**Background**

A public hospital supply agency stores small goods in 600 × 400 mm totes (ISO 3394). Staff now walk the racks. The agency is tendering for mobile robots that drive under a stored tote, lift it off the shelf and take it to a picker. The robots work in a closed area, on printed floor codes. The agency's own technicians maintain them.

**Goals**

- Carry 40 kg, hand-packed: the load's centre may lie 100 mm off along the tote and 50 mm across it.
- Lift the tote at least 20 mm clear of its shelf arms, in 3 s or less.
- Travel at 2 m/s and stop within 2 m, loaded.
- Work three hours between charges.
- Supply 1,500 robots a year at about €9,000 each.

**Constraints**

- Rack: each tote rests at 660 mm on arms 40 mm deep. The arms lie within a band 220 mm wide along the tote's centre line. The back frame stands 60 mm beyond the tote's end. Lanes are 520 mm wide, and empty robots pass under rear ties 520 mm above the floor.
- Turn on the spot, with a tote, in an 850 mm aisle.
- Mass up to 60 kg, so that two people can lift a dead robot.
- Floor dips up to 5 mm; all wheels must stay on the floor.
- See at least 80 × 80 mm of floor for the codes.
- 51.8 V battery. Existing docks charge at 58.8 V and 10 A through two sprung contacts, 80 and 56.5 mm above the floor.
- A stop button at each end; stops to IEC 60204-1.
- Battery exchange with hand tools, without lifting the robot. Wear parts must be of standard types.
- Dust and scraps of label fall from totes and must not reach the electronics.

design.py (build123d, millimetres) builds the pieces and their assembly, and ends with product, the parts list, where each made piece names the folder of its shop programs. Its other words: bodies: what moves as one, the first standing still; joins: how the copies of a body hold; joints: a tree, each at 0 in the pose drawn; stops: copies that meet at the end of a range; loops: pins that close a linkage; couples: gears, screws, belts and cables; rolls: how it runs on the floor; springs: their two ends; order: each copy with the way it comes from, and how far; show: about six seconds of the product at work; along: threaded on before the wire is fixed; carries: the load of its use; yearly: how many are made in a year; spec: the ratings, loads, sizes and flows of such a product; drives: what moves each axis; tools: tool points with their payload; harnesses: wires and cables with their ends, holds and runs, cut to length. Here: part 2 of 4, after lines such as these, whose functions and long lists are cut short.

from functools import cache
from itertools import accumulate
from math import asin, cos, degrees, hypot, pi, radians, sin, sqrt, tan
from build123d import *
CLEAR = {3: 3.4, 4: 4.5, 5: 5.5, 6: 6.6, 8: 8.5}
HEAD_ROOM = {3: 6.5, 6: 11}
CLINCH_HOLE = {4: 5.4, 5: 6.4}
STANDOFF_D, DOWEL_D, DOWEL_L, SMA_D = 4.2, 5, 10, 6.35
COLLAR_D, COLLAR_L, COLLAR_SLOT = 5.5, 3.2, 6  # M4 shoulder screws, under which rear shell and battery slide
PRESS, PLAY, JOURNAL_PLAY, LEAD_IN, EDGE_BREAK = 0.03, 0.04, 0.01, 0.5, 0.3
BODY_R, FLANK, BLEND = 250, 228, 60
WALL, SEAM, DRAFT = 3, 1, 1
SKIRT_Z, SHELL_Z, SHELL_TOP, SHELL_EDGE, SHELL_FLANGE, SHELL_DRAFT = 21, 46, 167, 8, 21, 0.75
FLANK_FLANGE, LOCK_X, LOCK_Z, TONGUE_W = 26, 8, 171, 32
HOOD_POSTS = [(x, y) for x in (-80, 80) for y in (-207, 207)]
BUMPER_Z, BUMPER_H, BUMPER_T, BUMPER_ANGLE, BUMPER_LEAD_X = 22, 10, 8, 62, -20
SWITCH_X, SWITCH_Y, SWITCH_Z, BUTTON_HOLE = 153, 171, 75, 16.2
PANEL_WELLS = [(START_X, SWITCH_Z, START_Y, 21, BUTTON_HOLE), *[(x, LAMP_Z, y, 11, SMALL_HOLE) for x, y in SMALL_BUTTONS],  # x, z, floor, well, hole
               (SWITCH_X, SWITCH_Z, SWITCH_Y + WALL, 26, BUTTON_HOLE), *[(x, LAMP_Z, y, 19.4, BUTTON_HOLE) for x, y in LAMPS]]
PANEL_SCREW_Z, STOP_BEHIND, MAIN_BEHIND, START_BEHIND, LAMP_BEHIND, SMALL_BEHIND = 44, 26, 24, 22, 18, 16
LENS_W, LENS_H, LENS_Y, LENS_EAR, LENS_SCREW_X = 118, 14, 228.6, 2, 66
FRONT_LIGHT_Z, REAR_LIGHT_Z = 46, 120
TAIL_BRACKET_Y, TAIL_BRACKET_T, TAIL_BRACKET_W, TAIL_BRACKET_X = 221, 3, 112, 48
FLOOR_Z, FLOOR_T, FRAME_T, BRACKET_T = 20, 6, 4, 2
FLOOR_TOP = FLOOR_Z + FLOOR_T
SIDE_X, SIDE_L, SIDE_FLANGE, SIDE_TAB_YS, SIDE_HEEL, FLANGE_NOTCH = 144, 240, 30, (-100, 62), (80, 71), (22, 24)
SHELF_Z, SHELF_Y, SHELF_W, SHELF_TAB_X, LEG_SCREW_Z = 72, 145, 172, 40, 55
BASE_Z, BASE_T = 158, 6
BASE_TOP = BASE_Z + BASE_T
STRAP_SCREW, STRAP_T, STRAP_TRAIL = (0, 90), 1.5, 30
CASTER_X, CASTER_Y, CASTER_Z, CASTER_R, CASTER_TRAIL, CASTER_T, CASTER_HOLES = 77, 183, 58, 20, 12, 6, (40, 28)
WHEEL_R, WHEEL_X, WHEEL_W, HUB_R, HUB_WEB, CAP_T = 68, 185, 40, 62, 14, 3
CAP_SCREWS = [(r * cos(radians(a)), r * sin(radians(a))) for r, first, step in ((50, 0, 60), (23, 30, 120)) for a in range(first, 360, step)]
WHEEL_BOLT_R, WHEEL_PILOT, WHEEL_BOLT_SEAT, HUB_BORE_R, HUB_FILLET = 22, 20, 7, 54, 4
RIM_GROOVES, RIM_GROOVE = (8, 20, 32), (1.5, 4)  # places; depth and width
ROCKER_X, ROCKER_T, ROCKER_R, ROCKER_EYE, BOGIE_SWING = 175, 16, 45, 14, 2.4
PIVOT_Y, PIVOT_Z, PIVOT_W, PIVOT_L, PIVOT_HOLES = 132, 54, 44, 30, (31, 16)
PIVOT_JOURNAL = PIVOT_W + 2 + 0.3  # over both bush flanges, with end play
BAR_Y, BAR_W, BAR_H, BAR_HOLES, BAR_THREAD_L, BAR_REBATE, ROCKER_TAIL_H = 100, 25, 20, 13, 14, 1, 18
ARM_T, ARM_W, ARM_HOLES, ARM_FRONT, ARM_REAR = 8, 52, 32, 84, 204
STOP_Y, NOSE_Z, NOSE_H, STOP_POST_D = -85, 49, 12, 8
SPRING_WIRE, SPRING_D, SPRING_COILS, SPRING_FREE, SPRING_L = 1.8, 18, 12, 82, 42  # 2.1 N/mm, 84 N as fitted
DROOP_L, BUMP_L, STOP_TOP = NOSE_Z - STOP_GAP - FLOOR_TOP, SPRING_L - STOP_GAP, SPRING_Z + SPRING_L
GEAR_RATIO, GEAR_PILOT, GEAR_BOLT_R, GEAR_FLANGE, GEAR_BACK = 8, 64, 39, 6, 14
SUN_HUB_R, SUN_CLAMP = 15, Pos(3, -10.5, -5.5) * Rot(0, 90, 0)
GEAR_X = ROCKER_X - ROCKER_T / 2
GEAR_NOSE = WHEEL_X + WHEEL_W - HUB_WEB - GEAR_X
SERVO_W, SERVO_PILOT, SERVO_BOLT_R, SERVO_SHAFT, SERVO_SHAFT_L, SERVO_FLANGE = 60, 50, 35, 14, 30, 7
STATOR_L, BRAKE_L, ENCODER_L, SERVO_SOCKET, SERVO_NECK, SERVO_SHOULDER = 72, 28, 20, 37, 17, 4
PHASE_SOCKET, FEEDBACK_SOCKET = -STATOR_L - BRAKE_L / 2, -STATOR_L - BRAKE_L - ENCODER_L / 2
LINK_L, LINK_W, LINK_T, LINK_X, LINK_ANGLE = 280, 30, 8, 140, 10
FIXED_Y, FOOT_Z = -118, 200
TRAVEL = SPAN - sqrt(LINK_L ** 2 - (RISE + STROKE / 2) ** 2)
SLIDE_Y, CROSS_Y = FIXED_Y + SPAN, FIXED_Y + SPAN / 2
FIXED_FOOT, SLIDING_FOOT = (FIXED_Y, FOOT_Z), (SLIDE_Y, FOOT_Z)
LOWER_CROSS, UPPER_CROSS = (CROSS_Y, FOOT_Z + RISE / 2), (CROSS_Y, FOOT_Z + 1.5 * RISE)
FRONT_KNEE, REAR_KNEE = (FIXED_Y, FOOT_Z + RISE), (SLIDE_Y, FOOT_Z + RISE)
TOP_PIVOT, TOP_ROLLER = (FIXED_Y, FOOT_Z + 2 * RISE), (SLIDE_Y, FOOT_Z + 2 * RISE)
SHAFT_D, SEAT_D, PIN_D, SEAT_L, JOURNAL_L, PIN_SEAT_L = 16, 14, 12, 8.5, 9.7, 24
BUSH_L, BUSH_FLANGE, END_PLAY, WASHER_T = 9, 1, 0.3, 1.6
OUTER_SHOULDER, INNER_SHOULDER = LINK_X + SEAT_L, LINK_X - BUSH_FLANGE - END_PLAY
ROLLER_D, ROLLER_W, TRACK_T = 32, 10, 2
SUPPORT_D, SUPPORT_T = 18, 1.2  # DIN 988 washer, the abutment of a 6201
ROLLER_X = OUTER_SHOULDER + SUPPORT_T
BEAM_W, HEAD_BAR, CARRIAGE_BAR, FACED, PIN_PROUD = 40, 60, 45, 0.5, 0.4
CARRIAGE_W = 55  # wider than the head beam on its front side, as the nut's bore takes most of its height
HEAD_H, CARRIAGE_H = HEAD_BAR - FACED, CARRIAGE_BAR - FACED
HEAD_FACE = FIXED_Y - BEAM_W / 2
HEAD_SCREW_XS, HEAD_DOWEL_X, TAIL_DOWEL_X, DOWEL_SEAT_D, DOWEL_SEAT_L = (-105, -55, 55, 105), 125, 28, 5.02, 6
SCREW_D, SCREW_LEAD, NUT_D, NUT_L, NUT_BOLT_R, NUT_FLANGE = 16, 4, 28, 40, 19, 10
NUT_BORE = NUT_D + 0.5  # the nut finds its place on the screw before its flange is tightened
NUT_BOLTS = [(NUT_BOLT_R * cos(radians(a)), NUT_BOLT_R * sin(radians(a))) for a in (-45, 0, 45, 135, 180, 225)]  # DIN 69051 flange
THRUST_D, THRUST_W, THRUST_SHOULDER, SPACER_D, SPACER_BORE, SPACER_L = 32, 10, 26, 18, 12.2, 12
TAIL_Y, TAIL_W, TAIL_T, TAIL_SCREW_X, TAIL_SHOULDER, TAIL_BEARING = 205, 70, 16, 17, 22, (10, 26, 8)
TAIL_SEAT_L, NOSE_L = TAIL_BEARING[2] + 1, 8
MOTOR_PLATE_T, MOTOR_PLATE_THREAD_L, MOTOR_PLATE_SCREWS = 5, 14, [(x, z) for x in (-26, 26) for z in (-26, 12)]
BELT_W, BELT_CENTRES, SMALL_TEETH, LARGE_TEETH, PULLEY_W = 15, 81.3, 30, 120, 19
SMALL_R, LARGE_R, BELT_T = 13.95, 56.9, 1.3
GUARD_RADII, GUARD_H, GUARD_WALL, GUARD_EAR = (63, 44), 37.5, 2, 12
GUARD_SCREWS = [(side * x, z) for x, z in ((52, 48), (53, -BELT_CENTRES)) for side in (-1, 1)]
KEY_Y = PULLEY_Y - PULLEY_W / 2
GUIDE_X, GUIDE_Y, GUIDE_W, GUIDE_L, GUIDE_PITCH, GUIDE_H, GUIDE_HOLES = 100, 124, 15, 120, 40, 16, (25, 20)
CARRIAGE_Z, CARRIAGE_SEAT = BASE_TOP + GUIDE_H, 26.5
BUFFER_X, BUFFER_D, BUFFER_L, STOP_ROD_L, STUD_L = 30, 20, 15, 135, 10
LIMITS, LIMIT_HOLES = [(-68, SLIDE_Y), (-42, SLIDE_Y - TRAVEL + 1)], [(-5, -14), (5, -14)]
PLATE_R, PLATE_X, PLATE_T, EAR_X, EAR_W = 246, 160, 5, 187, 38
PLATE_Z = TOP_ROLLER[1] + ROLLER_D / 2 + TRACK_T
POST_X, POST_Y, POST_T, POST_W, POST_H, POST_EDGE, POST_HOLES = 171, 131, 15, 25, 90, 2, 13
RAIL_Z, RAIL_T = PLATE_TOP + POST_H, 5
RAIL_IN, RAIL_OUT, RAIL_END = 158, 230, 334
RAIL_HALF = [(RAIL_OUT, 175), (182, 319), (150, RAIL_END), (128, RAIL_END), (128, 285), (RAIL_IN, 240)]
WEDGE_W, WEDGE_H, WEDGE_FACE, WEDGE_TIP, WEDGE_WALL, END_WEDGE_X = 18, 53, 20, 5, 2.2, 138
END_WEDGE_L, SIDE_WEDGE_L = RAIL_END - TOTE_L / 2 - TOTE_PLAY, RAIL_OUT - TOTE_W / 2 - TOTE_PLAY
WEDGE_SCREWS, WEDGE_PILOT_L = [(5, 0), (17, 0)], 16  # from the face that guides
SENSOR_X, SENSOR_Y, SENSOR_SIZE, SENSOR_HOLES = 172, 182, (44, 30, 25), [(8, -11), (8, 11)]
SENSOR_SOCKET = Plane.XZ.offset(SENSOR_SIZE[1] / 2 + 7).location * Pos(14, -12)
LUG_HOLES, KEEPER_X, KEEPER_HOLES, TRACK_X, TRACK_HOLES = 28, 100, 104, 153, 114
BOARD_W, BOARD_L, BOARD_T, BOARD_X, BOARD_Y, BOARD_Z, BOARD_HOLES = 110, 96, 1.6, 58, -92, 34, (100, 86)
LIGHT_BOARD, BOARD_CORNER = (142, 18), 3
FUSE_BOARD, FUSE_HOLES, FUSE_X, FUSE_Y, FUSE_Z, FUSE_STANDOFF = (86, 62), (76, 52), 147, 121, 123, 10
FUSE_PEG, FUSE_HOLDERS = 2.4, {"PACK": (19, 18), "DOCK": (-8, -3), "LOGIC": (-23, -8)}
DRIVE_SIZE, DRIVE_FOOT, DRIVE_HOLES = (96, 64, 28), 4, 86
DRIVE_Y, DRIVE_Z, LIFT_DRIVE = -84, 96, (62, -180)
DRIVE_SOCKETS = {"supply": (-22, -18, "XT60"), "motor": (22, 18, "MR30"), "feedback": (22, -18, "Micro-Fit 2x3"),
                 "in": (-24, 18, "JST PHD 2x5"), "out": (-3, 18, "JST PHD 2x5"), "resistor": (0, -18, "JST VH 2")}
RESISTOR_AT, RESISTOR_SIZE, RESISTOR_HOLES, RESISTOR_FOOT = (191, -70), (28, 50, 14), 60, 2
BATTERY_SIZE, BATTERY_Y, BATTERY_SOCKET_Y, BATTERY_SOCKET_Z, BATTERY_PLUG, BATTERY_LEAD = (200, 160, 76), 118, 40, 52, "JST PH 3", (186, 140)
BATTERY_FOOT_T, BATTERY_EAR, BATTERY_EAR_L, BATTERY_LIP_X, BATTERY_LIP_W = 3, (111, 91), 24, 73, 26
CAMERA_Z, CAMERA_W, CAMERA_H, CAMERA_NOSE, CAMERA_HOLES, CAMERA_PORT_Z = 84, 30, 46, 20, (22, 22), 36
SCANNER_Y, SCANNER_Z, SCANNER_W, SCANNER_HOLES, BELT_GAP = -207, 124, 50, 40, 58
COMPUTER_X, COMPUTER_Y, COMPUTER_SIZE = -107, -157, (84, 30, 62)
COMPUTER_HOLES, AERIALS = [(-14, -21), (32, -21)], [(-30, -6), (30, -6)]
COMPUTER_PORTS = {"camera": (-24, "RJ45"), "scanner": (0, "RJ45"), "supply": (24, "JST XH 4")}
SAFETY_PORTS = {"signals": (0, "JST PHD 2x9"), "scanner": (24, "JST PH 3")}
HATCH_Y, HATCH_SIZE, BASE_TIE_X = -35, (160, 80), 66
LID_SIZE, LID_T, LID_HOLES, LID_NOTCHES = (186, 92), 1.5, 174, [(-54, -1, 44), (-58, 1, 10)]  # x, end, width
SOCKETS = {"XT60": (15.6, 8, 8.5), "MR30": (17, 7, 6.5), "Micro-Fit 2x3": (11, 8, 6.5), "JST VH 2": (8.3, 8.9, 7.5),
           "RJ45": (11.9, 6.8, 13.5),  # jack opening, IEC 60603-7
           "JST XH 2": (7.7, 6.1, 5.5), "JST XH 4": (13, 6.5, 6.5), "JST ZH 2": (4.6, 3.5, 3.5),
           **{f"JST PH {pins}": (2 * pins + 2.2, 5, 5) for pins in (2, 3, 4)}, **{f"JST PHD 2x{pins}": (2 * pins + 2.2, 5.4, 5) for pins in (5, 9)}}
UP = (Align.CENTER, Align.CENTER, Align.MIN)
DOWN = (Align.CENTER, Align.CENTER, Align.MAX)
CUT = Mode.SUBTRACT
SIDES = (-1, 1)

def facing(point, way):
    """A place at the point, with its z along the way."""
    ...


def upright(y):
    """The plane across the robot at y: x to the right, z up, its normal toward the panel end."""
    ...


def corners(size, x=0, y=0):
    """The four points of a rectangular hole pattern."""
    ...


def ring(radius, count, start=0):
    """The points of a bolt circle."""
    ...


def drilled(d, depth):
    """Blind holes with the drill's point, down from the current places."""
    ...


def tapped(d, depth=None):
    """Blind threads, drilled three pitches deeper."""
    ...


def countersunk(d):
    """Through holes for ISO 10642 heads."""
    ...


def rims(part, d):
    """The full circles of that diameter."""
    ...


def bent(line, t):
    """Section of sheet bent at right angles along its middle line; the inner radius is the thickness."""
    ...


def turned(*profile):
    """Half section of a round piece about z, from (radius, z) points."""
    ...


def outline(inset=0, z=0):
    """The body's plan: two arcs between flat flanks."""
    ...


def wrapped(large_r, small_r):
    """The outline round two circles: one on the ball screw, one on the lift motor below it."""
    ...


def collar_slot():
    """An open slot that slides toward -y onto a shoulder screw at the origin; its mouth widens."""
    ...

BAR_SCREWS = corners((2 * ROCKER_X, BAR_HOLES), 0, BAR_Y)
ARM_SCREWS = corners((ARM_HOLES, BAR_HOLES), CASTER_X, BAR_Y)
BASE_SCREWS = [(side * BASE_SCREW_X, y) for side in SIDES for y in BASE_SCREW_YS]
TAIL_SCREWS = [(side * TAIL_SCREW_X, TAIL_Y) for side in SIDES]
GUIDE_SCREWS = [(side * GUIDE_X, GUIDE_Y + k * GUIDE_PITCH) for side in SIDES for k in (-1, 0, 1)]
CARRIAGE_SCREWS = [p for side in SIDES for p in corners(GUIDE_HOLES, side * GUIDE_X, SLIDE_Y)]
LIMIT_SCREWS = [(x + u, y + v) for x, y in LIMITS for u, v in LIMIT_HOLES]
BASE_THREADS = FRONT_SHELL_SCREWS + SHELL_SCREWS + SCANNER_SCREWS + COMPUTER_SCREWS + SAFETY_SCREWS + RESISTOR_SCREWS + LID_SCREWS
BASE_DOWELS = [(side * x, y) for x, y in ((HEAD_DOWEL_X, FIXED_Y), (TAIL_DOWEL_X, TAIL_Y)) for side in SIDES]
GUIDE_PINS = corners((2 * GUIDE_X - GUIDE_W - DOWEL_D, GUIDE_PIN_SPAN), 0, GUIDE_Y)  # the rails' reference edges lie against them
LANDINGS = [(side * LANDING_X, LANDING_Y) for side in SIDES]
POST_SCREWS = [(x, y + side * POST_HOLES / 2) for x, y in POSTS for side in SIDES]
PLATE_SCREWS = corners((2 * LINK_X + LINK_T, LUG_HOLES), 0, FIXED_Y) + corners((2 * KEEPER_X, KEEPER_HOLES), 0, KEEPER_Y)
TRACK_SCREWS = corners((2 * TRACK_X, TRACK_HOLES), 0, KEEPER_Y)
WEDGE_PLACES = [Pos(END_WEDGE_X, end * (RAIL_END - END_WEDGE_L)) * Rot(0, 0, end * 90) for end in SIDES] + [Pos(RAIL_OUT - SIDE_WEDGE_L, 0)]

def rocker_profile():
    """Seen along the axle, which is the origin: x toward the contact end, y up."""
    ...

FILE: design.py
def make_rocker():
    """A side of the bogie: a nose for spring and stops, the gearbox seat, and a tail with the bar's rebate and the pivot eye."""
    pivot = (PIVOT_Y, PIVOT_Z - WHEEL_R)
    with BuildPart() as rocker:
        extrude(rocker_profile(), ROCKER_T / 2, both=True)
        with Locations((BAR_Y, CASTER_Z - WHEEL_R)):
            Box(BAR_W, BAR_H, ROCKER_T, align=(Align.CENTER, Align.MAX, Align.CENTER), mode=CUT)
        Hole(GEAR_PILOT / 2)
        with Locations(pivot):
            Hole(PIN_D / 2)
        chamfer(rims(rocker, GEAR_PILOT) + rims(rocker, PIN_D), LEAD_IN)
        with Locations(ring(GEAR_BOLT_R, 4)):
            Hole(5 / 2)
        with Locations(facing((STOP_Y, 0, 0), (0, 1, 0))):
            Hole(STOP_POST_D / 2 + 1)
        with Locations([facing((BAR_Y + side * BAR_HOLES / 2, 0, 0), (0, 1, 0)) for side in SIDES]):
            Hole(CLEAR[5] / 2)
    return rocker.part


def pivot_profile():
    with BuildSketch() as profile:
        Circle(PIVOT_L / 2)
        Rectangle(PIVOT_L, PIVOT_Z - FLOOR_TOP, align=(Align.CENTER, Align.MAX))
    return profile.sketch


def make_pivot_block():
    """Origin on the pin, z along it, y up; a bush is pressed into each end."""
    with BuildPart() as block:
        extrude(pivot_profile(), PIVOT_W / 2, both=True)
        Hole(SEAT_D / 2)
        chamfer(rims(block, SEAT_D), 2 * LEAD_IN)  # clears the radius under the bush's flange
        with Locations([facing((x, FLOOR_TOP - PIVOT_Z, z), (0, -1, 0)) for z, x in corners(PIVOT_HOLES)]):
            tapped(5)
    return block.part


def pin_section(stock=0):
    """Half section of the rocker pin from its seat to the journal's end, with so much stock for grinding."""
    seat, r = (PIN_D + PRESS) / 2 + stock, (PIN_D - JOURNAL_PLAY) / 2
    return [(seat, 0), (r + stock, 0), (r + stock, PIVOT_JOURNAL - LEAD_IN - stock), (r - LEAD_IN, PIVOT_JOURNAL)]


def make_rocker_pin():
    """Pressed into the rocker until flush; z = 0 is the rocker's inner face."""
    r = (PIN_D + PRESS) / 2
    with BuildPart() as pin:
        revolve(turned((0, -ROCKER_T), (r - LEAD_IN, -ROCKER_T), (r, 1.5 - ROCKER_T), *pin_section(), (0, PIVOT_JOURNAL)), Axis.Z)
        with Locations((0, 0, PIVOT_JOURNAL)):
            tapped(6)
    return pin.part


def make_bogie_bar():
    """Ties the rockers together, so that the body cannot roll on them; z = 0 is its top."""
    with BuildPart() as bar:
        Box(2 * ROCKER_X + ROCKER_T, BAR_W, BAR_H, align=DOWN)
        with Locations([(x, y - BAR_Y) for x, y in BAR_SCREWS + ARM_SCREWS]):
            tapped(5, BAR_THREAD_L)
    return bar.part


def make_caster_arm():
    """Carries the rear caster behind the bar; origin on the swivel."""
    with BuildPart() as arm:
        with BuildSketch():
            with Locations((0, ARM_FRONT - CASTER_Y)):
                RectangleRounded(ARM_W, ARM_REAR - ARM_FRONT, 5, align=(Align.CENTER, Align.MIN))
        extrude(amount=ARM_T)
        with Locations(corners(CASTER_HOLES)):
            Hole(4 / 2)
        with Locations([(x - CASTER_X, y - CASTER_Y, ARM_T) for x, y in ARM_SCREWS]):
            countersunk(5)
    return arm.part


def make_stop_post():
    length = STOP_TOP - FLOOR_TOP
    with BuildPart() as post:
        Cylinder(STOP_POST_D / 2, length, align=UP)
        chamfer(rims(post, STOP_POST_D), EDGE_BREAK)
        with Locations(Pos(0, 0, length), Rot(180, 0, 0)):
            tapped(5)
    return post.part


def make_bogie_spring():
    """Presses the rocker's nose down from the stop post's washer; the bump stop guides it."""
    return sleeve(SPRING_D - 2 * SPRING_WIRE, SPRING_D, SPRING_L)


def rim_grooves():
    """Section of the grooves in the hub's knurled rim, which the tread fills."""
    depth, width = RIM_GROOVE
    with BuildSketch(Plane.XZ) as section:
        with Locations([(HUB_R, z) for z in RIM_GROOVES]):
            Rectangle(2 * depth, width)
    return section.sketch


def make_wheel_hub():
    """A cup that lies over the gearbox; z = 0 is its open side."""
    web = WHEEL_W - HUB_WEB
    with BuildPart() as hub:
        revolve(turned((HUB_BORE_R, 0), (HUB_R, 0), (HUB_R, WHEEL_W), (WHEEL_PILOT / 2, WHEEL_W), (WHEEL_PILOT / 2, web), (HUB_BORE_R, web)), Axis.Z)
        revolve(rim_grooves(), Axis.Z, mode=CUT)
        fillet(rims(hub, 2 * HUB_BORE_R).sort_by(Axis.Z)[-1], HUB_FILLET)
        chamfer(rims(hub, WHEEL_PILOT).sort_by(Axis.Z)[0], LEAD_IN)
        with Locations([(x, y, WHEEL_W) for x, y in ring(WHEEL_BOLT_R, 6)]):
            CounterBoreHole(CLEAR[6] / 2, HEAD_ROOM[6] / 2, HUB_WEB - WHEEL_BOLT_SEAT)
        with Locations([(x, y, WHEEL_W) for x, y in CAP_SCREWS]):
            tapped(3)
    return hub.part


def make_tread():
    """Polyurethane with a slight crown, moulded into the hub's grooves and knurl."""
    with BuildPart() as tread:
        with BuildSketch(Plane.XZ) as section:
            with BuildLine():
                crown = ThreePointArc((WHEEL_R - 0.8, 0), (WHEEL_R, WHEEL_W / 2), (WHEEL_R - 0.8, WHEEL_W))
                Polyline(crown @ 1, (HUB_R, WHEEL_W), (HUB_R, 0), crown @ 0)
            make_face()
            fillet(section.vertices().group_by(Axis.X)[-1], 2)
        revolve(axis=Axis.Z)
        revolve(rim_grooves(), Axis.Z)
    return tread.part


def make_wheel_cap():
    with BuildPart() as cap:
        Cylinder(HUB_R, CAP_T, align=UP)
        with Locations([(x, y, CAP_T) for x, y in CAP_SCREWS]):
            countersunk(3)
    return cap.part


# ---------------------------------------------------------------- lift

def make_lift_base():
    """Its milled top and its dowels are the datum of rails, head beam and tail block."""
    with BuildPart() as base:
        with BuildSketch() as plan:
            add(outline(10))
            with Locations((0, HEAD_FACE + 3)):
                RectangleRounded(2 * BELT_GAP, 150, 5, align=(Align.CENTER, Align.MAX), mode=CUT)
            with Locations((0, HATCH_Y)):
                RectangleRounded(*HATCH_SIZE, 6, mode=CUT)
            with Locations((-BASE_TIE_X, HATCH_Y - HATCH_SIZE[1] / 2 - 11)):
                SlotOverall(14, BASE_T, mode=CUT)  # bridge for a cable tie
            with Locations([(side * COMPUTER_X, COMPUTER_Y) for side in SIDES]):
                RectangleRounded(72, 22, 4, mode=CUT)  # plugs of computer and safety controller
            with Locations(BASE_SCREWS + TAIL_SCREWS):
                Circle(CLEAR[5] / 2, mode=CUT)
            with Locations([(x, FIXED_Y) for x in HEAD_SCREW_XS]):
                Circle(CLEAR[6] / 2, mode=CUT)
        extrude(plan.sketch, BASE_T)
        with Locations(GUIDE_SCREWS + LIMIT_SCREWS):
            Hole(3 / 2)
        with Locations(BASE_THREADS):
            Hole(4 / 2)
        with Locations(HOOD_POSTS):
            Hole(5 / 2)
        with Locations(BASE_DOWELS + GUIDE_PINS):
            Hole(DOWEL_D / 2)
    return base.part


def make_hatch_lid():
    """Keeps what falls into the well off the boards; two leads come up through its notches."""
    with BuildPart() as lid:
        with BuildSketch():
            RectangleRounded(*LID_SIZE, 6)
            for x, end, width in LID_NOTCHES:
                with Locations((x, end * LID_SIZE[1] / 2)):
                    RectangleRounded(width, 44, 4, mode=CUT)
            with GridLocations(LID_HOLES, 0, 2, 1):
                Circle(CLEAR[4] / 2, mode=CUT)
        extrude(amount=LID_T)
    return lid.part


def dowel_seats(places):
    """Reamed seats in a block's faced foot for the lift base's dowels."""
    with Locations(places):
        drilled(DOWEL_SEAT_D, DOWEL_SEAT_L)
        Cone(DOWEL_SEAT_D / 2, DOWEL_SEAT_D / 2 + LEAD_IN, LEAD_IN, align=DOWN, mode=CUT)


def pin_seats(half_length):
    """Reamed seats for the beam pins in both ends of a beam."""
    with Locations([facing((side * half_length, 0, 0), (side, 0, 0)) for side in SIDES]):
        drilled(SEAT_D, PIN_SEAT_L + 2)
        Cone(SEAT_D / 2, SEAT_D / 2 + LEAD_IN, LEAD_IN, align=DOWN, mode=CUT)


def make_head_beam():
    """Holds the fixed feet and the screw's thrust bearings; origin where their axes cross."""
    half, foot, face = INNER_SHOULDER - PIN_PROUD, BASE_TOP - FOOT_Z, upright(-BEAM_W / 2)
    with BuildPart() as beam:
        with Locations((0, 0, foot)):
            Box(2 * half, BEAM_W, HEAD_H, align=UP)
        with Locations(face):
            CounterBoreHole(THRUST_SHOULDER / 2, THRUST_D / 2, 2 * THRUST_W)
            with Locations(MOTOR_PLATE_SCREWS):
                tapped(6, MOTOR_PLATE_THREAD_L)
        chamfer(rims(beam, THRUST_D).sort_by(Axis.Y)[0], LEAD_IN)
        pin_seats(half)
        with Locations([facing((x, 0, foot), (0, 0, -1)) for x in HEAD_SCREW_XS]):
            tapped(6)
        with Locations([facing((side * BUFFER_X, BEAM_W / 2, 0), (0, 1, 0)) for side in SIDES]):
            tapped(6)  # stop rods
        dowel_seats([facing((side * HEAD_DOWEL_X, 0, foot), (0, 0, -1)) for side in SIDES])
    return beam.part


def make_carriage_beam():
    """Holds the sliding feet and the ball nut; origin where their axes cross."""
    half, foot = OUTER_SHOULDER - PIN_PROUD, CARRIAGE_Z - FOOT_Z
    with BuildPart() as beam:
        with Locations((0, BEAM_W / 2, foot)):
            Box(2 * half, CARRIAGE_W, CARRIAGE_H, align=(Align.CENTER, Align.MAX, Align.MIN))
        with Locations(upright(0)):
            Hole(NUT_BORE / 2)
        chamfer(rims(beam, NUT_BORE).sort_by(Axis.Y)[-1], LEAD_IN)
        with Locations([facing((x, BEAM_W / 2, z), (0, 1, 0)) for x, z in NUT_BOLTS]):
            tapped(5)
        pin_seats(half)
        with Locations([(x, y - SLIDE_Y, foot + CARRIAGE_H) for x, y in CARRIAGE_SCREWS]):
            CounterBoreHole(CLEAR[3] / 2, HEAD_ROOM[3] / 2, CARRIAGE_H - CARRIAGE_SEAT)
        with Locations([facing((x, 0, foot), (0, 0, -1)) for x, _ in LIMITS]):
            tapped(4)  # steel flags for the limit switches
    return beam.part


def make_tail_block():
    """The bearing's outer ring floats in its H7 seat; z along the screw, y up."""
    foot = BASE_TOP - FOOT_Z
    with BuildPart() as block:
        with Locations((0, foot)):
            Box(TAIL_W, HEAD_H, TAIL_T, align=(Align.CENTER, Align.MIN, Align.CENTER))
        with Locations((0, 0, TAIL_T / 2)):
            CounterBoreHole(TAIL_SHOULDER / 2, TAIL_BEARING[1] / 2, TAIL_SEAT_L)
        chamfer(rims(block, TAIL_BEARING[1]).sort_by(Axis.Z)[-1], LEAD_IN)
        with Locations(NUT_BOLTS):
            Hole(CLEAR[5] / 2)  # the key reaches the ball nut's screws through here
        with Locations([facing((side * TAIL_SCREW_X, foot, 0), (0, -1, 0)) for side in SIDES]):
            tapped(5)
        dowel_seats([facing((side * TAIL_DOWEL_X, foot, 0), (0, -1, 0)) for side in SIDES])
        with Locations([facing((side * LOCK_X, LOCK_Z - FOOT_Z, -TAIL_T / 2), (0, 0, -1)) for side in SIDES]):
            tapped(3)  # the rear shell's lock screws
    return block.part


def guard_foot():
    """The outline that motor plate and belt guard share, with four ears."""
    with BuildSketch() as foot:
        add(wrapped(*GUARD_RADII))
        for x, z in GUARD_SCREWS:
            SlotCenterPoint((x / 2, min(z, z / 2)), (x, z), GUARD_EAR)
        fillet(foot.vertices().filter_by(lambda v: 0.6 * GUARD_EAR < min(hypot(v.X - x, v.Y - z) for x, z in GUARD_SCREWS) < GUARD_EAR), 3)
    return foot.sketch


def make_motor_plate():
    """Shuts the thrust bearings in, backs the belt guard and carries the lift motor in slots that tension the belt."""
    with BuildPart() as plate:
        with BuildSketch():
            add(guard_foot())
            Circle(THRUST_SHOULDER / 2, mode=CUT)
            with Locations(MOTOR_PLATE_SCREWS):
                Circle(CLEAR[6] / 2, mode=CUT)
            with Locations((0, -BELT_CENTRES)):
                SlotCenterToCenter(3, SERVO_PILOT + 0.4, rotation=90, mode=CUT)
                with Locations(ring(SERVO_BOLT_R, 4, 45)):
                    SlotCenterToCenter(3, CLEAR[5], rotation=90, mode=CUT)
        extrude(amount=MOTOR_PLATE_T)
        with Locations(GUARD_SCREWS):
            Hole(4 / 2)
    return plate.part


def guard_form(inset=0):
    with BuildPart() as form:
        extrude(wrapped(*[r - 0.5 - inset for r in GUARD_RADII]), GUARD_H - inset, taper=DRAFT)
        fillet(form.edges().group_by(Axis.Z)[-1], 4 - inset)
    return form.part


def make_belt_guard():
    with BuildPart() as guard:
        extrude(guard_foot(), WALL, taper=DRAFT)
        add(guard_form())
        add(guard_form(GUARD_WALL), mode=CUT)
        with Locations(GUARD_SCREWS):
            Hole(CLEAR[4] / 2)
    return guard.part


def make_pulley_spacer():
    return sleeve(SPACER_BORE, SPACER_D, SPACER_L)


def make_link():
    with BuildPart() as link:
        with BuildSketch():
            SlotCenterToCenter(LINK_L, LINK_W)
        extrude(amount=LINK_T)
        with Locations((0, 0, LINK_T)):
            with GridLocations(LINK_L / 2, 0, 3, 1):
                CounterSinkHole(SEAT_D / 2, SEAT_D / 2 + LEAD_IN, counter_sink_angle=90)
    return link.part


def journal(shoulder, stock=0, length=JOURNAL_L):
    """Half section of a shaft's end, from its shoulder outward, with so much stock for grinding."""
    r, end = (PIN_D - JOURNAL_PLAY) / 2, shoulder + length
    return [((SEAT_D + PRESS) / 2 + stock, shoulder - EDGE_BREAK - 2 * stock), ((SEAT_D + PRESS - EDGE_BREAK) / 2, shoulder),
            (r + stock, shoulder), (r + stock, end - LEAD_IN - stock), (r - LEAD_IN, end)]


def shaft_end(length, stock=0):
    """Half section of a cross shaft from the link's seat outward."""
    return [(SHAFT_D / 2, LINK_X), ((SEAT_D + PRESS) / 2 + stock, LINK_X), *journal(OUTER_SHOULDER, stock, length)]


def scissor_shaft(journal_length):
    end, section = OUTER_SHOULDER + journal_length, shaft_end(journal_length)
    with BuildPart() as shaft:
        revolve(turned((0, -end), *[(r, -z) for r, z in reversed(section)], *section, (0, end)), Axis.Z)
        with Locations([facing((0, 0, side * end), (0, 0, side)) for side in SIDES]):
            tapped(6)
    return shaft.part


def make_cross_shaft():
    """The inner links are pressed onto its seats; the outer links turn on its journals."""
    return scissor_shaft(JOURNAL_L)


def make_roller_shaft():
    """Its longer journals take a hardened support washer and a roller each."""
    return scissor_shaft(JOURNAL_L + SUPPORT_T)


def make_beam_pin():
    r = (SEAT_D + PRESS) / 2
    with BuildPart() as pin:
        revolve(turned((0, -PIN_SEAT_L), (r - LEAD_IN, -PIN_SEAT_L), (r, 1.5 - PIN_SEAT_L), *journal(0), (0, JOURNAL_L)), Axis.Z)
        with Locations((0, 0, JOURNAL_L)):
            tapped(6)
    return pin.part


def make_pivot_lug():
    """Hangs under the top plate; origin on the shaft, y up."""
    top = PLATE_Z - TOP_PIVOT[1]
    with BuildPart() as lug:
        with BuildSketch() as profile:
            with Locations((0, top)):
                Rectangle(LUG_HOLES + 12, top + LINK_W / 2, align=(Align.CENTER, Align.MAX))
            fillet(profile.vertices().group_by(Axis.Y)[0], 14)
        extrude(amount=LINK_T)
        with Locations((0, 0, LINK_T)):
            CounterSinkHole(SEAT_D / 2, SEAT_D / 2 + LEAD_IN, counter_sink_angle=90)
        with Locations([facing((side * LUG_HOLES / 2, top, LINK_T / 2), (0, 1, 0)) for side in SIDES]):
            tapped(4)
    return lug.part


def make_keeper():
    """Keeps the top plate from lifting off the roller shaft, which runs in its slot."""
    top = PLATE_Z - TOP_ROLLER[1]
    with BuildPart() as keeper:
        with BuildSketch() as profile:
            with Locations((0, top)):
                Rectangle(KEEPER_HOLES + 12, 2 * top - 2, align=(Align.CENTER, Align.MAX))
            fillet(profile.vertices().group_by(Axis.Y)[0], 12)
            SlotCenterToCenter(round(TRAVEL) + 3, SHAFT_D + 1.2, mode=CUT)
        extrude(amount=LINK_T / 2, both=True)
        with Locations([facing((side * KEEPER_HOLES / 2, top, 0), (0, 1, 0)) for side in SIDES]):
            tapped(4)
    return keeper.part


def make_roller_track():
    with BuildPart() as track:
        with BuildSketch():
            SlotOverall(TRACK_HOLES + 14, 14, rotation=90)
            with GridLocations(0, TRACK_HOLES, 1, 2):
                Circle(CLEAR[4] / 2, mode=CUT)
        extrude(amount=TRACK_T)
    return track.part


# ---------------------------------------------------------------- top plate and cradle

def make_top_plate():
    with BuildPart() as plate:
        with BuildSketch() as plan:
            Circle(PLATE_R)
            Rectangle(2 * PLATE_X, 3 * PLATE_R, mode=Mode.INTERSECT)
            fillet(plan.vertices(), 10)
            with GridLocations(0, 2 * POST_Y, 1, 2):
                RectangleRounded(2 * EAR_X, EAR_W, 6)
            fillet(plan.vertices().filter_by(lambda v: abs(abs(v.X) - PLATE_X) < 0.01 and abs(v.Y) < POST_Y + EAR_W), 5)
        extrude(amount=PLATE_T)
        with Locations(POST_SCREWS):
            Hole(CLEAR[5] / 2)
        with Locations([(x, y, PLATE_T) for x, y in PLATE_SCREWS + TRACK_SCREWS]):
            countersunk(4)
        with Locations(LANDINGS):
            Hole(CLEAR[8] / 2)
    return plate.part


def make_post():
    with BuildPart() as post:
        with BuildSketch():
            RectangleRounded(POST_T, POST_W, POST_EDGE)
        extrude(amount=POST_H)
        with Locations(Pos(0, 0, POST_H), Rot(180, 0, 0)):
            with GridLocations(0, POST_HOLES, 1, 2):
                tapped(5)
    return post.part


def make_rail():
    """Bow-shaped, as the right one lies; the left one is the same piece turned round."""
    with BuildPart() as rail:
        with BuildSketch() as plan:
            Polygon(*RAIL_HALF, *[(x, -y) for x, y in reversed(RAIL_HALF)], align=None)
            fillet(plan.vertices().filter_by(lambda v: v.X >= RAIL_IN), 25)
            fillet(plan.vertices().group_by(Axis.X)[0], 2)
            with Locations((RAIL_IN, SENSOR_Y)):
                SlotOverall(66, 10, mode=CUT)  # the tote sensor looks up through here
        extrude(amount=RAIL_T)
        with Locations([(x, y, RAIL_T) for x, y in POST_SCREWS if x > 0]):
            countersunk(5)
        with Locations([(SENSOR_X + x, SENSOR_Y + y, RAIL_T) for x, y in SENSOR_HOLES]):
            countersunk(3)
        with Locations([place * Pos(x, y) for place in WEDGE_PLACES for x, y in WEDGE_SCREWS]):
            Hole(CLEAR[4] / 2)
    return rail.part


def wedge_pilots():
    """The holes for a guide's two thread-forming screws, as the mould's slide forms them."""
    with BuildPart() as pilots:
        with Locations(WEDGE_SCREWS):
            Cone(1.75, 1.6, WEDGE_PILOT_L, align=UP)
    return pilots.part

def tote_guide(length):
    """A rim round a web, with a pocket in each side; the face that guides is x = 0."""
    with BuildSketch() as flank:
        Polygon((0, 0), (length, 0), (length, WEDGE_H), (length - WEDGE_TIP, WEDGE_H), (0, WEDGE_FACE), align=None)
    with BuildSketch() as pocket:
        offset(flank.sketch, -WEDGE_WALL)
        fillet(pocket.vertices(), 0.8)
    with BuildPart() as guide:
        extrude(Plane.XZ * flank.sketch, WEDGE_W / 2, taper=DRAFT / 2)
        extrude(Plane.XZ.offset(WEDGE_W / 2) * pocket.sketch, (WALL - WEDGE_W) / 2, taper=DRAFT, mode=CUT)
        mirror(about=Plane.XZ)
        with Locations(WEDGE_SCREWS):
            Cylinder(4.3, WEDGE_PILOT_L, align=UP)
            with Locations((0, 0, WEDGE_PILOT_L)):
                Cone(4.3, 0, WALL, align=UP)
        add(wedge_pilots(), mode=CUT)
    return guide.part


def make_end_guide():
    return tote_guide(END_WEDGE_L)


def make_side_guide():
    return tote_guide(SIDE_WEDGE_L)


# ---------------------------------------------------------------- bare circuit boards

def bare_board(size, holes):
    with BuildPart() as board:
        with BuildSketch():
            RectangleRounded(*size, BOARD_CORNER)
            with Locations(holes):
                Circle(3.2 / 2, mode=CUT)
        extrude(amount=BOARD_T)
    return board.part


def make_controller_board():
    return bare_board((BOARD_W, BOARD_L), corners(BOARD_HOLES))


def make_power_board():
    return bare_board((BOARD_W, BOARD_L), corners(BOARD_HOLES))


def make_fuse_board():
    with BuildPart() as board:
        add(bare_board(FUSE_BOARD, corners(FUSE_HOLES)))
        with Locations(*FUSE_HOLDERS.values()):
            Hole(FUSE_PEG / 2)
    return board.part


def make_light_board():
    return bare_board(LIGHT_BOARD, [(side * LENS_SCREW_X, 0) for side in SIDES])


# ---------------------------------------------------------------- standard parts

def sleeve(bore, d, length):
    with BuildPart() as part:
        Cylinder(d / 2, length, align=UP)
        if bore:
            Hole(bore / 2)
    return part.part


def screw(head, d, length, key):
    """A screw from the half section of its head, with a hexagon socket."""
    top = head[-1][1]
    with BuildPart() as part:
        revolve(turned((0, -length), (0.38 * d, -length), (d / 2, 0.12 * d - length), *head, (0, top)), Axis.Z)
        with BuildSketch(Plane.XY.offset(top)):
            RegularPolygon(key / 2, 6, major_radius=False)
        extrude(amount=-0.35 * d, mode=CUT)
    return part.part


@cache
def cap_screw(d, length):  # ISO 4762
    r = {3: 2.75, 4: 3.5, 5: 4.25, 6: 5}[d]
    return screw([(d / 2, 0), (r, 0), (r, 0.9 * d), (0.9 * r, d)], d, length, {3: 2.5, 4: 3, 5: 4, 6: 5}[d])


@cache
def button_screw(d, length):  # ISO 7380
    r = {3: 2.85, 4: 3.8, 5: 4.75, 6: 5.25}[d]
    return screw([(d / 2, 0), (r, 0), (r, 0.08 * d), (0.9 * r, 0.22 * d), (0.48 * r, 0.55 * d)], d, length, {3: 2, 4: 2.5, 5: 3, 6: 4}[d])


@cache
def sunk_screw(d, length):  # ISO 10642
    return screw([(d / 2, -0.62 * d), (1.12 * d, 0)], d, length, {3: 2, 4: 2.5, 5: 3}[d])


@cache
def tapping_screw(d, length):
    with BuildPart() as part:
        revolve(turned((0, -length), (0.1 * d, -length), (d / 2, 0.8 * d - length), (d / 2, 0), (0.94 * d, 0), (0.94 * d, 0.48 * d), (0.63 * d, 0.83 * d), (0, 0.83 * d)), Axis.Z)
    return part.part


@cache
def nut(d, flats, height):
    with BuildPart() as part:
        with BuildSketch():
            RegularPolygon(flats / 2, 6, major_radius=False)
            Circle(d / 2, mode=CUT)
        extrude(amount=height)
    return part.part


@cache
def locking_nut(d):  # ISO 10511
    flats, body, height = {4: (7, 3.2, 5), 5: (8, 4.7, 6.2)}[d]
    with BuildPart() as part:
        add(nut(d, flats, body))
        revolve(turned((d / 2, body), (0.47 * flats, body), (0.4 * flats, height), (d / 2, height)), Axis.Z)
    return part.part


@cache
def clinch_nut(d):
    r, shank = {4: 3.95, 5: 4.35}[d], CLINCH_HOLE[d] / 2
    with BuildPart() as part:
        revolve(turned((d / 2, -0.9), (shank, -0.9), (shank, 0), (r, 0), (r, 2), (d / 2, 2)), Axis.Z)
    return part.part


@cache
def shoulder_screw():
    """z = 0 is the shoulder, which bears on the work."""
    return screw([(4 / 2, 0), (COLLAR_D / 2, 0), (COLLAR_D / 2, COLLAR_L), (5, COLLAR_L), (5, COLLAR_L + 2), (4.6, COLLAR_L + 2.4)], 4, 6, 2.5)


def make_dome_nut():
    with BuildPart() as part:
        add(nut(8, 13, 6.4))
        Cylinder(12.3 / 2, 16, align=UP)
        fillet(part.edges().sort_by(Axis.Z)[-1], 6.1)
        Cylinder(8 / 2, 9.6, align=UP, mode=CUT)
    return part.part


def make_bush():
    """Flanged, PTFE-lined; z = 0 under the flange."""
    with BuildPart() as bush:
        revolve(turned((PIN_D / 2, BUSH_FLANGE - BUSH_L), (SEAT_D / 2, BUSH_FLANGE - BUSH_L), (SEAT_D / 2, 0), (10, 0), (10, BUSH_FLANGE), (PIN_D / 2, BUSH_FLANGE)), Axis.Z)
        Hole((PIN_D + PLAY) / 2)
    return bush.part


@cache
def hexagon_spacer(d, flats, length, stud):
    with BuildPart() as spacer:
        with BuildSketch():
            RegularPolygon(flats / 2, 6, major_radius=False)
        extrude(amount=length)
        Cylinder(d / 2, stud, align=DOWN)
        with Locations((0, 0, length)):
            tapped(d, 2 * d)
    return spacer.part


def make_carriage_buffer():
    with BuildPart() as buffer:
        Cylinder(BUFFER_D / 2, BUFFER_L, align=UP)
        Cylinder(6 / 2, STUD_L, align=DOWN)
    return buffer.part


def make_earth_strap():
    """Longer than the ground clearance, so that its end trails on the floor."""
    floor = STRAP_T / 2 - FLOOR_Z
    with BuildPart() as strap:
        extrude(Plane.YZ * bent([(-7, -STRAP_T / 2), (12, -STRAP_T / 2), (12, floor), (12 + STRAP_TRAIL, floor)], STRAP_T), 6, both=True)
        Hole(CLEAR[4] / 2)
    return strap.part


def make_landing_foot():
    with BuildPart() as foot:
        Cylinder(6.5, 9, align=UP)
        Cylinder(8 / 2, 104, align=UP)
    return foot.part


# ---------------------------------------------------------------- bought drive units

def servo_can(start, length):
    """A length of the servo's square body, relieved at the corners for its screws."""
    with BuildSketch(Plane.XY.offset(-start)) as section:
        Rectangle(SERVO_W, SERVO_W)
        with GridLocations(SERVO_W, SERVO_W, 2, 2):
            RectangleRounded(21, 21, 5, mode=CUT)
    extrude(section.sketch, -length)


def servo_socket(z, width, height):
    with Locations(Plane((SERVO_SOCKET, 0, z), x_dir=(0, 1, 0), z_dir=(1, 0, 0))):
        Box(width + 4, height + 4, SERVO_SOCKET - SERVO_W / 2, align=DOWN)
        Box(width, height, 6.5, align=DOWN, mode=CUT)


def make_servo_stator():
    """z = 0 is the flange's face."""
    with BuildPart() as stator:
        servo_can(0, STATOR_L)
        with BuildSketch():
            RectangleRounded(SERVO_W, SERVO_W, 4)
            with Locations(ring(SERVO_BOLT_R, 4, 45)):
                Circle(CLEAR[5] / 2, mode=CUT)
        extrude(amount=-SERVO_FLANGE)
        Cylinder((SERVO_PILOT - PLAY) / 2, 3, align=UP)
        Hole(SERVO_SHAFT / 2 + PLAY)
        with Locations((0, 0, -12)):
            Cylinder(SERVO_NECK / 2 + PLAY, SERVO_SHAFT_L, align=UP, mode=CUT)
            Cylinder(16, STATOR_L - 22, align=DOWN, mode=CUT)
    return stator.part


def shaft_key(grown=0):
    """Section of the servo's shaft with its 5 mm key."""
    with BuildSketch() as section:
        Circle(SERVO_SHAFT / 2)
        Rectangle(5, SERVO_SHAFT / 2 + 2 + grown, align=(Align.CENTER, Align.MIN))
    return section.sketch


def make_servo_rotor():
    with BuildPart() as rotor:
        with Locations((0, 0, SERVO_SHAFT_L)):
            Cylinder(SERVO_SHAFT / 2, SERVO_SHAFT_L + STATOR_L + BRAKE_L + 8, align=DOWN)
        extrude(Plane.XY.offset(8) * shaft_key(), 20)
        with Locations((0, 0, -12.5)):
            Cylinder(15.5, STATOR_L - 23, align=DOWN)  # magnets
            Cylinder(SERVO_NECK / 2, 12.5 + SERVO_SHOULDER, align=UP)
        with Locations((0, 0, SERVO_SHAFT_L)):
            tapped(5, 12)
    return rotor.part


def make_servo_brake():
    with BuildPart() as brake:
        servo_can(STATOR_L, BRAKE_L)
        Hole(SERVO_SHAFT / 2 + PLAY)
        servo_socket(PHASE_SOCKET, 17, 7)
    return brake.part


def make_servo_encoder():
    with BuildPart() as encoder:
        servo_can(STATOR_L + BRAKE_L, ENCODER_L)
        Cylinder(SERVO_SHAFT / 2 + 0.5, STATOR_L + BRAKE_L + 9, align=DOWN, mode=CUT)
        servo_socket(FEEDBACK_SOCKET, 11, 8)
    return encoder.part


@cache
def make_gearbox_case():
    """Planetary wheel gearbox; z = 0 bears on the rocker."""
    with BuildPart() as case:
        with BuildSketch():
            RectangleRounded(SERVO_W, SERVO_W, 4)
        extrude(amount=-GEAR_BACK)
        Cylinder(ROCKER_R - 1, GEAR_FLANGE, align=DOWN)
        Cylinder((GEAR_PILOT - PLAY) / 2, GEAR_NOSE - 5, align=UP)
        chamfer(case.edges().sort_by(Axis.Z)[-1], 1)
        with Locations((0, 0, GEAR_NOSE)):
            CounterBoreHole(SUN_HUB_R + PLAY, 28 + PLAY, 18.5)
        with Locations(SUN_CLAMP):
            Cylinder(HEAD_ROOM[3] / 2, ROCKER_R, align=UP, mode=CUT)  # way to the clamp screw
        with Locations((0, 0, -GEAR_BACK)):
            Cylinder(SERVO_PILOT / 2, 4, align=UP, mode=CUT)
        with Locations(ring(GEAR_BOLT_R, 4)):
            Hole(CLEAR[5] / 2)
        with Locations(ring(SERVO_BOLT_R, 4, 45)):
            Hole(5 / 2)
    return case.part


@cache
def make_gearbox_sun():
    with BuildPart() as sun:
        revolve(turned((0, -9), (SUN_HUB_R, -9), (SUN_HUB_R, 19), (4, 19), (4, GEAR_NOSE - 18.5), (0, GEAR_NOSE - 18.5)), Axis.Z)
        extrude(Plane.XY.offset(-GEAR_BACK) * shaft_key(0.3), SERVO_SHAFT_L + 1, mode=CUT)
        Box(1, SUN_HUB_R, 28, align=(Align.CENTER, Align.MAX, Align.CENTER), mode=CUT)  # slit of the clamping hub
        with Locations(SUN_CLAMP):
            Cylinder(HEAD_ROOM[3] / 2, SUN_HUB_R, align=UP, mode=CUT)
            Hole(CLEAR[3] / 2, 3)
            Hole(3 / 2)
    return sun.part


@cache
def make_gearbox_carrier():
    with BuildPart() as carrier:
        with Locations((0, 0, GEAR_NOSE)):
            Cylinder(28, 18, align=DOWN)
            Cylinder((WHEEL_PILOT - PLAY) / 2, 5, align=UP)
            with Locations(ring(WHEEL_BOLT_R, 6)):
                tapped(6, 11)
        chamfer(carrier.edges().sort_by(Axis.Z)[-1], LEAD_IN)
    return carrier.part


@cache
def make_caster_plate():
    """z = 0 is the mounting face."""
    with BuildPart() as plate:
        with BuildSketch():
            RectangleRounded(CASTER_HOLES[0] + 12, CASTER_HOLES[1] + 12, 5)
            with Locations(corners(CASTER_HOLES)):
                Circle(CLEAR[4] / 2, mode=CUT)
        extrude(amount=-CASTER_T)
        Cylinder(14, 11, align=DOWN)
    return plate.part


@cache
def make_caster_fork():
    axle = (CASTER_TRAIL, CASTER_R - CASTER_Z)
    with BuildPart() as fork:
        revolve(turned((0, -15), (18, -15), (18, -6.5), (14.05, -6.5), (14.05, -11), (0, -11)), Axis.Z)
        with BuildSketch(Plane.YZ):
            Polygon((-14, -15), (axle[0] - 7, axle[1] - 3), (axle[0] + 8, axle[1]), (16, -15), align=None)
            with Locations(axle):
                Circle(8)
                Circle(4.05, mode=CUT)
        extrude(amount=3.5, both=True)
    return fork.part


@cache
def make_caster_wheels():
    with BuildPart() as wheels:
        Cylinder(CASTER_R, 30)
        Cylinder(CASTER_R, 7.4, mode=CUT)
        fillet(rims(wheels, 2 * CASTER_R), 2)
        Cylinder(4, 30)
    return wheels.part


def make_ball_screw():
    """z = 0 is the shoulder for the thrust bearings; +z runs toward the contact end."""
    tail, nose, r = TAIL_Y - TAIL_T / 2 - FIXED_Y, -2 * THRUST_W - SPACER_L - PULLEY_W - NOSE_L, (TAIL_BEARING[0] + 0.01) / 2
    with BuildPart() as shaft:
        revolve(turned((0, nose), (PIN_D / 2, nose), (PIN_D / 2, 0), (SCREW_D / 2, 0), (SCREW_D / 2, tail), (r, tail), (r, tail + 10), (0, tail + 10)), Axis.Z)
        with Locations((0, 0, KEY_Y - FIXED_Y)):
            add(make_pulley_key(), mode=CUT)
    return shaft.part


def make_pulley_key():
    with BuildPart() as key:
        with BuildSketch(Plane.YZ.offset(PIN_D / 2 - 2.5)):
            SlotOverall(14, 4, rotation=90)
        extrude(amount=4)
    return key.part


def make_ball_nut():
    """DIN 69051 flange nut; z = 0 bears on the carriage."""
    with BuildPart() as part:
        with BuildSketch():
            Circle(24)
            Rectangle(50, 40, mode=Mode.INTERSECT)
            with Locations(NUT_BOLTS):
                Circle(CLEAR[5] / 2, mode=CUT)
        extrude(amount=NUT_FLANGE)
        Cylinder((NUT_D - PLAY) / 2, NUT_L - NUT_FLANGE, align=DOWN)
        Hole((SCREW_D + PLAY) / 2)
    return part.part


@cache
def make_guide_rail():
    with BuildPart() as rail:
        Box(GUIDE_W, GUIDE_L, 10, align=UP)
        with Locations([(side * GUIDE_W / 2, 0, 7) for side in SIDES]):
            Box(2, GUIDE_L, 2.5, mode=CUT)  # ball grooves
        with Locations([(0, k * GUIDE_PITCH, 10) for k in (-1, 0, 1)]):
            CounterBoreHole(3.5 / 2, 6 / 2, 4.5)
    return rail.part


@cache
def make_guide_block():
    with BuildPart() as block:
        with Locations((0, 0, GUIDE_H)):
            Box(32, 42, 12, align=DOWN)
            with Locations(corners(GUIDE_HOLES)):
                Cylinder(3 / 2, 4, align=DOWN, mode=CUT)
        Box(GUIDE_W + PLAY, 42, 10 + PLAY, align=UP, mode=CUT)
        with Locations([(side * 7.6, 0, 7) for side in SIDES]):
            Box(2, 42, 2.5 - PLAY)
    return block.part


def pulley_rim(r, cheek):
    """Half section of a toothed pulley at its tip circle; its cheeks are two flanges, or the ends of its hub."""
    return turned((0, 0), (cheek, 0), (cheek, 1), (r, 1), (r, PULLEY_W - 1), (cheek, PULLEY_W - 1), (cheek, PULLEY_W), (0, PULLEY_W))


def pulley_teeth(r, count):
    with BuildSketch(Plane.XY.offset(1)) as gaps:
        with PolarLocations(r - 0.3, count):
            Circle(0.9)
    extrude(gaps.sketch, PULLEY_W - 2, mode=CUT)


def make_motor_pulley():
    with BuildPart() as pulley:
        revolve(pulley_rim(SMALL_R, SMALL_R + 2.5), Axis.Z)
        pulley_teeth(SMALL_R, SMALL_TEETH)
        Cylinder(SMALL_R, SPACER_L - SERVO_SHOULDER, align=DOWN)  # hub
        extrude(shaft_key(0.1), SERVO_SHAFT_L, both=True, mode=CUT)
    return pulley.part


def make_screw_pulley():
    with BuildPart() as pulley:
        revolve(pulley_rim(LARGE_R, 15), Axis.Z)
        pulley_teeth(LARGE_R, LARGE_TEETH)
        Hole(PIN_D / 2)
        Box(PIN_D / 2 + 1.8, 4, PULLEY_W, align=(Align.MIN, Align.CENTER, Align.MIN), mode=CUT)
        with Locations(ring(35, 6)):
            Hole(12)
    return pulley.part


def make_belt():
    with BuildPart() as belt:
        with BuildSketch():
            add(wrapped(LARGE_R + BELT_T, SMALL_R + BELT_T))
            add(wrapped(LARGE_R, SMALL_R), mode=CUT)
        extrude(amount=BELT_W)
    return belt.part


# ---------------------------------------------------------------- bought electrics

def make_battery():
    """On a sled: two slotted ears slide under shoulder screws, and two lips are screwed to the shelf from the rear."""
    width, length, height = BATTERY_SIZE
    half, screws = BATTERY_FOOT_T / 2, LEG_SCREW_Z - SHELF_Z - FRAME_T
    lip = TAIL_BRACKET_Y - BATTERY_Y + half
    with BuildPart() as battery:
        Box(width, length, height, align=UP)
        fillet(battery.edges().filter_by(Axis.Z), 5)
        with BuildSketch():
            with Locations((0, BATTERY_EAR[1] - BATTERY_Y)):
                RectangleRounded(2 * BATTERY_EAR[0] + 20, 2 * BATTERY_EAR_L, 2)
                with GridLocations(2 * BATTERY_EAR[0], 0, 2, 1):
                    add(collar_slot(), mode=CUT)
        extrude(amount=BATTERY_FOOT_T)
        for side in SIDES:
            extrude(Plane.YZ.offset(side * BATTERY_LIP_X) * bent([(0, half), (lip, half), (lip, screws - 7)], BATTERY_FOOT_T), BATTERY_LIP_W / 2, both=True)
        with Locations([facing((side * BATTERY_LIP_X, lip, screws), (0, 1, 0)) for side in SIDES]):
            Hole(CLEAR[5] / 2)
        with Locations(Plane((-width / 2, BATTERY_SOCKET_Y, BATTERY_SOCKET_Z), x_dir=(0, 0, 1), z_dir=(-1, 0, 0))):
            Box(*SOCKETS[BATTERY_PLUG], align=DOWN, mode=CUT)
    return battery.part


def make_servo_drive():
    length, width, height = DRIVE_SIZE
    with BuildPart() as drive:
        with BuildSketch():
            RectangleRounded(length, width, 3)
            with GridLocations(DRIVE_HOLES, 0, 2, 1):
                Circle(CLEAR[4] / 2, mode=CUT)
        extrude(amount=DRIVE_FOOT)
        with BuildSketch():
            RectangleRounded(length - 20, width, 3)
        extrude(amount=height)
        for x, y, plug in DRIVE_SOCKETS.values():
            with Locations((x, y, height)):
                Box(*SOCKETS[plug], align=DOWN, mode=CUT)
    return drive.part


def make_braking_resistor():
    with BuildPart() as resistor:
        with BuildSketch():
            RectangleRounded(RESISTOR_SIZE[0], RESISTOR_HOLES + 10, 2)
            with GridLocations(0, RESISTOR_HOLES, 1, 2):
                Circle(CLEAR[4] / 2, mode=CUT)
        extrude(amount=RESISTOR_FOOT)
        Box(*RESISTOR_SIZE, align=UP)
    return resistor.part


def make_camera():
    """z = 0 bears on the mount; the lens, there too, and its ring light look down."""
    with BuildPart() as camera:
        Box(CAMERA_W, CAMERA_W, CAMERA_H, align=UP)
        fillet(camera.edges().filter_by(Axis.Z), 2)
        revolve(turned((4, 0), (8, -4), (CAMERA_NOSE / 2, -4), (CAMERA_NOSE / 2, 0)), Axis.Z)
        with Locations(Rot(180, 0, 0)):
            with Locations(corners(CAMERA_HOLES)):
                tapped(3, 7)
        with Locations(Plane((-CAMERA_W / 2, 0, CAMERA_PORT_Z), x_dir=(0, 1, 0), z_dir=(-1, 0, 0))):
            Box(*SOCKETS["RJ45"], align=DOWN, mode=CUT)
    return camera.part


def make_scanner():
    with BuildPart() as scanner:
        with BuildSketch():
            RectangleRounded(SCANNER_W, SCANNER_W, 6)
        extrude(amount=35)
        Cone(22, 19, 70, align=UP)
        with Locations(Rot(180, 0, 0)):
            with GridLocations(SCANNER_HOLES, 0, 2, 1):
                tapped(3, 7)
    return scanner.part


def unit_case(holes, ports):
    """The case of computer or safety controller: two feet, and sockets in its underside."""
    with BuildPart() as case:
        Box(*COMPUTER_SIZE, align=UP)
        fillet(case.edges().filter_by(Axis.Z), 2)
        with BuildSketch():
            with Locations(holes):
                RectangleRounded(14, 14, 3)
                Circle(CLEAR[4] / 2, mode=CUT)
        extrude(amount=4)
        for x, plug in ports.values():
            with Locations((x, 0)):
                Box(*SOCKETS[plug], align=UP, mode=CUT)
    return case.part


def make_safety_controller():
    return unit_case([(-x, y) for x, y in COMPUTER_HOLES], SAFETY_PORTS)


def make_computer():
    _, depth, height = COMPUTER_SIZE
    with BuildPart() as computer:
        add(unit_case(COMPUTER_HOLES, COMPUTER_PORTS))
        with Locations((0, -depth / 2, 12)):
            with GridLocations(8, 0, 10, 1):
                Box(4, 6, height - 20, align=UP, mode=CUT)  # cooling grooves
        with Locations([(x, y, height) for x, y in AERIALS]):
            Cylinder(SMA_D / 2, 6, align=UP)
    return computer.part


def make_aerial():
    with BuildPart() as aerial:
        Cone(4.8, 3.8, 36, align=UP)
        fillet(aerial.edges().sort_by(Axis.Z)[-1], 3)
        Cylinder(SMA_D / 2, 7, align=UP, mode=CUT)
    return aerial.part


def make_limit_switch():
    """Flat inductive switch; it senses upward at the origin."""
    with BuildPart() as switch:
        with Locations((0, -7)):
            Box(18, 30, 10, align=UP)
        with Locations([(x, y, 10) for x, y in LIMIT_HOLES]):
            CounterBoreHole(CLEAR[3] / 2, 3, 4)
    return switch.part


def make_tote_sensor():
    """z = 0 lies under the rail; the lens stands in the rail's notch."""
    with BuildPart() as sensor:
        Box(*SENSOR_SIZE, align=DOWN)
        fillet(sensor.edges().filter_by(Axis.Z), 2)
        with BuildSketch():
            SlotOverall(30, 8)
        extrude(amount=3)
        with Locations(SENSOR_SOCKET):
            Cylinder(8 / 2, 7, align=DOWN)  # M8 connector
        with Locations(SENSOR_HOLES):
            tapped(3, 7)
    return sensor.part


def panel_unit(head, thread, behind, plug):
    """A button or lamp: the half section of its head on a threaded barrel with a socket in its back; z = 0 is the panel's face."""
    with BuildPart() as unit:
        revolve(turned((0, -behind), (thread / 2 - 0.5, -behind), (thread / 2 - 0.5, -11), (thread / 2, -11), (thread / 2, 0), *head), Axis.Z)
        with Locations((0, 0, -behind)):
            Box(*SOCKETS[plug], align=UP, mode=CUT)
    return unit.part


def make_stop_button():
    return panel_unit([(9.5, 0), (9.5, 6), (6, 6), (6, 11), (12, 11), (12, 17), (9, 20), (0, 21)], 16, STOP_BEHIND, "JST PH 4")


def make_lamp():
    return panel_unit([(9.4, 0), (9.4, 1), (8, 2), (6.5, 2), (6, 2.5), (0, 3)], 16, LAMP_BEHIND, "JST PH 2")


def make_start_button():
    return panel_unit([(10, 0), (10, 6), (9, 7), (7.5, 7), (7.5, 8), (0, 8)], 16, START_BEHIND, "JST PH 4")


def make_small_button():
    return panel_unit([(4.8, 0), (4.8, 2), (2.5, 2), (2.5, 4), (0, 4)], 8, SMALL_BEHIND, "JST ZH 2")


def make_main_switch():
    with BuildPart() as switch:
        add(panel_unit([(11, 0), (11, 9), (8, 10), (0, 10)], 16, MAIN_BEHIND, "JST XH 2"))
        Box(5, 18, 19, align=UP)
    return switch.part


def make_bumper():
    """Pressure-sensitive rubber edge round the panel end."""
    back = lambda z: (BODY_R - (z - SKIRT_Z) * tan(radians(DRAFT)), z)
    top, nose = BUMPER_Z + BUMPER_H, BODY_R + BUMPER_T
    with BuildPart() as bumper:
        with BuildSketch(Plane.XZ.rotated((0, 0, -90 - BUMPER_ANGLE))) as section:
            Polygon(back(BUMPER_Z), (nose, BUMPER_Z), (nose, top), back(top), align=None)
            fillet(section.vertices().group_by(Axis.X)[-1], 3)
        revolve(axis=Axis.Z, revolution_arc=2 * BUMPER_ANGLE)
    return bumper.part


# ---------------------------------------------------------------- places

def across(side, x, point, x_dir=(0, 1, 0)):
    """On one side of the robot at (y, z), with z pointing outward."""
    return Plane((side * x, *point), x_dir=x_dir, z_dir=(side, 0, 0)).location


def on_axle(side, x):
    return across(side, x, (0, WHEEL_R), (0, -1, 0))


def edgewise(x, point):
    """For plates that stand along the robot: x toward the contact end, y up."""
    return Pos(x, *point) * Plane.YZ.location


def outward(end, x, y, z):
    """At one end of the robot, with z pointing out of it and y up."""
    return Plane((x, end * y, z), x_dir=(-end, 0, 0), z_dir=(0, end, 0)).location


def link_at(side, x, middle, rising):
    way = (0, cos(radians(LINK_ANGLE)), rising * sin(radians(LINK_ANGLE)))
    return across(side, x + LINK_T, middle, way) * Rot(180, 0, 0)


def on_screw(y, x=0, z=0):
    """On or beside the ball screw's axis, with z toward the panel end."""
    return upright(y).location * Pos(x, FOOT_Z + z)


def from_above(points, z):
    return [Pos(x, y, z) for x, y in points]


def from_below(points, z):
    return [Pos(x, y, z) * FLIP for x, y in points]


FLIP = Rot(180, 0, 0)
HALF_TURN = {-1: Rot(0, 0, 180), 1: Rot(0, 0, 0)}
CASTERS = [Pos(end * CASTER_X, end * CASTER_Y, CASTER_Z) for end in SIDES]
SERVOS = [on_axle(side, GEAR_X - GEAR_BACK) for side in SIDES] + [on_screw(HEAD_FACE, 0, -BELT_CENTRES)]
DRIVES = [Plane((side * SIDE_X, DRIVE_Y, DRIVE_Z), x_dir=(0, 0, 1), z_dir=(-side, 0, 0)).location for side in SIDES] + [Pos(*LIFT_DRIVE, FLOOR_TOP)]
WALL_DRIVE_HOLES = [place * Pos(side * DRIVE_HOLES / 2, 0) for place in DRIVES[:2] for side in SIDES]
LIGHTS = [outward(-1, 0, LENS_Y, FRONT_LIGHT_Z), outward(1, 0, LENS_Y, REAR_LIGHT_Z)]
STOPS = [outward(end, end * SWITCH_X, SWITCH_Y, SWITCH_Z) for end in SIDES]
START, RESET, RELEASE, MAIN, *LAMP_SEATS = [outward(-1, x, floor, z) for x, z, floor, _, _ in PANEL_WELLS]
SHAFTS = [LOWER_CROSS, REAR_KNEE, FRONT_KNEE, UPPER_CROSS, TOP_PIVOT]
OUTER_PIVOTS = [SLIDING_FOOT, LOWER_CROSS, FRONT_KNEE, REAR_KNEE, UPPER_CROSS, TOP_PIVOT]
BEAM_PINS = [across(side, x, point) for x, point in ((INNER_SHOULDER, FIXED_FOOT), (OUTER_SHOULDER, SLIDING_FOOT)) for side in SIDES]
PIVOT_ENDS = [pin * Pos(0, 0, JOURNAL_L) for pin in BEAM_PINS]
PIVOT_ENDS += [across(side, OUTER_SHOULDER + JOURNAL_L, point) for point in SHAFTS for side in SIDES]
PIVOT_ENDS += [across(side, ROLLER_X + ROLLER_W, TOP_ROLLER) for side in SIDES]
ROCKER_PINS = [across(side, GEAR_X, (PIVOT_Y, PIVOT_Z)) * Rot(180, 0, 0) for side in SIDES]
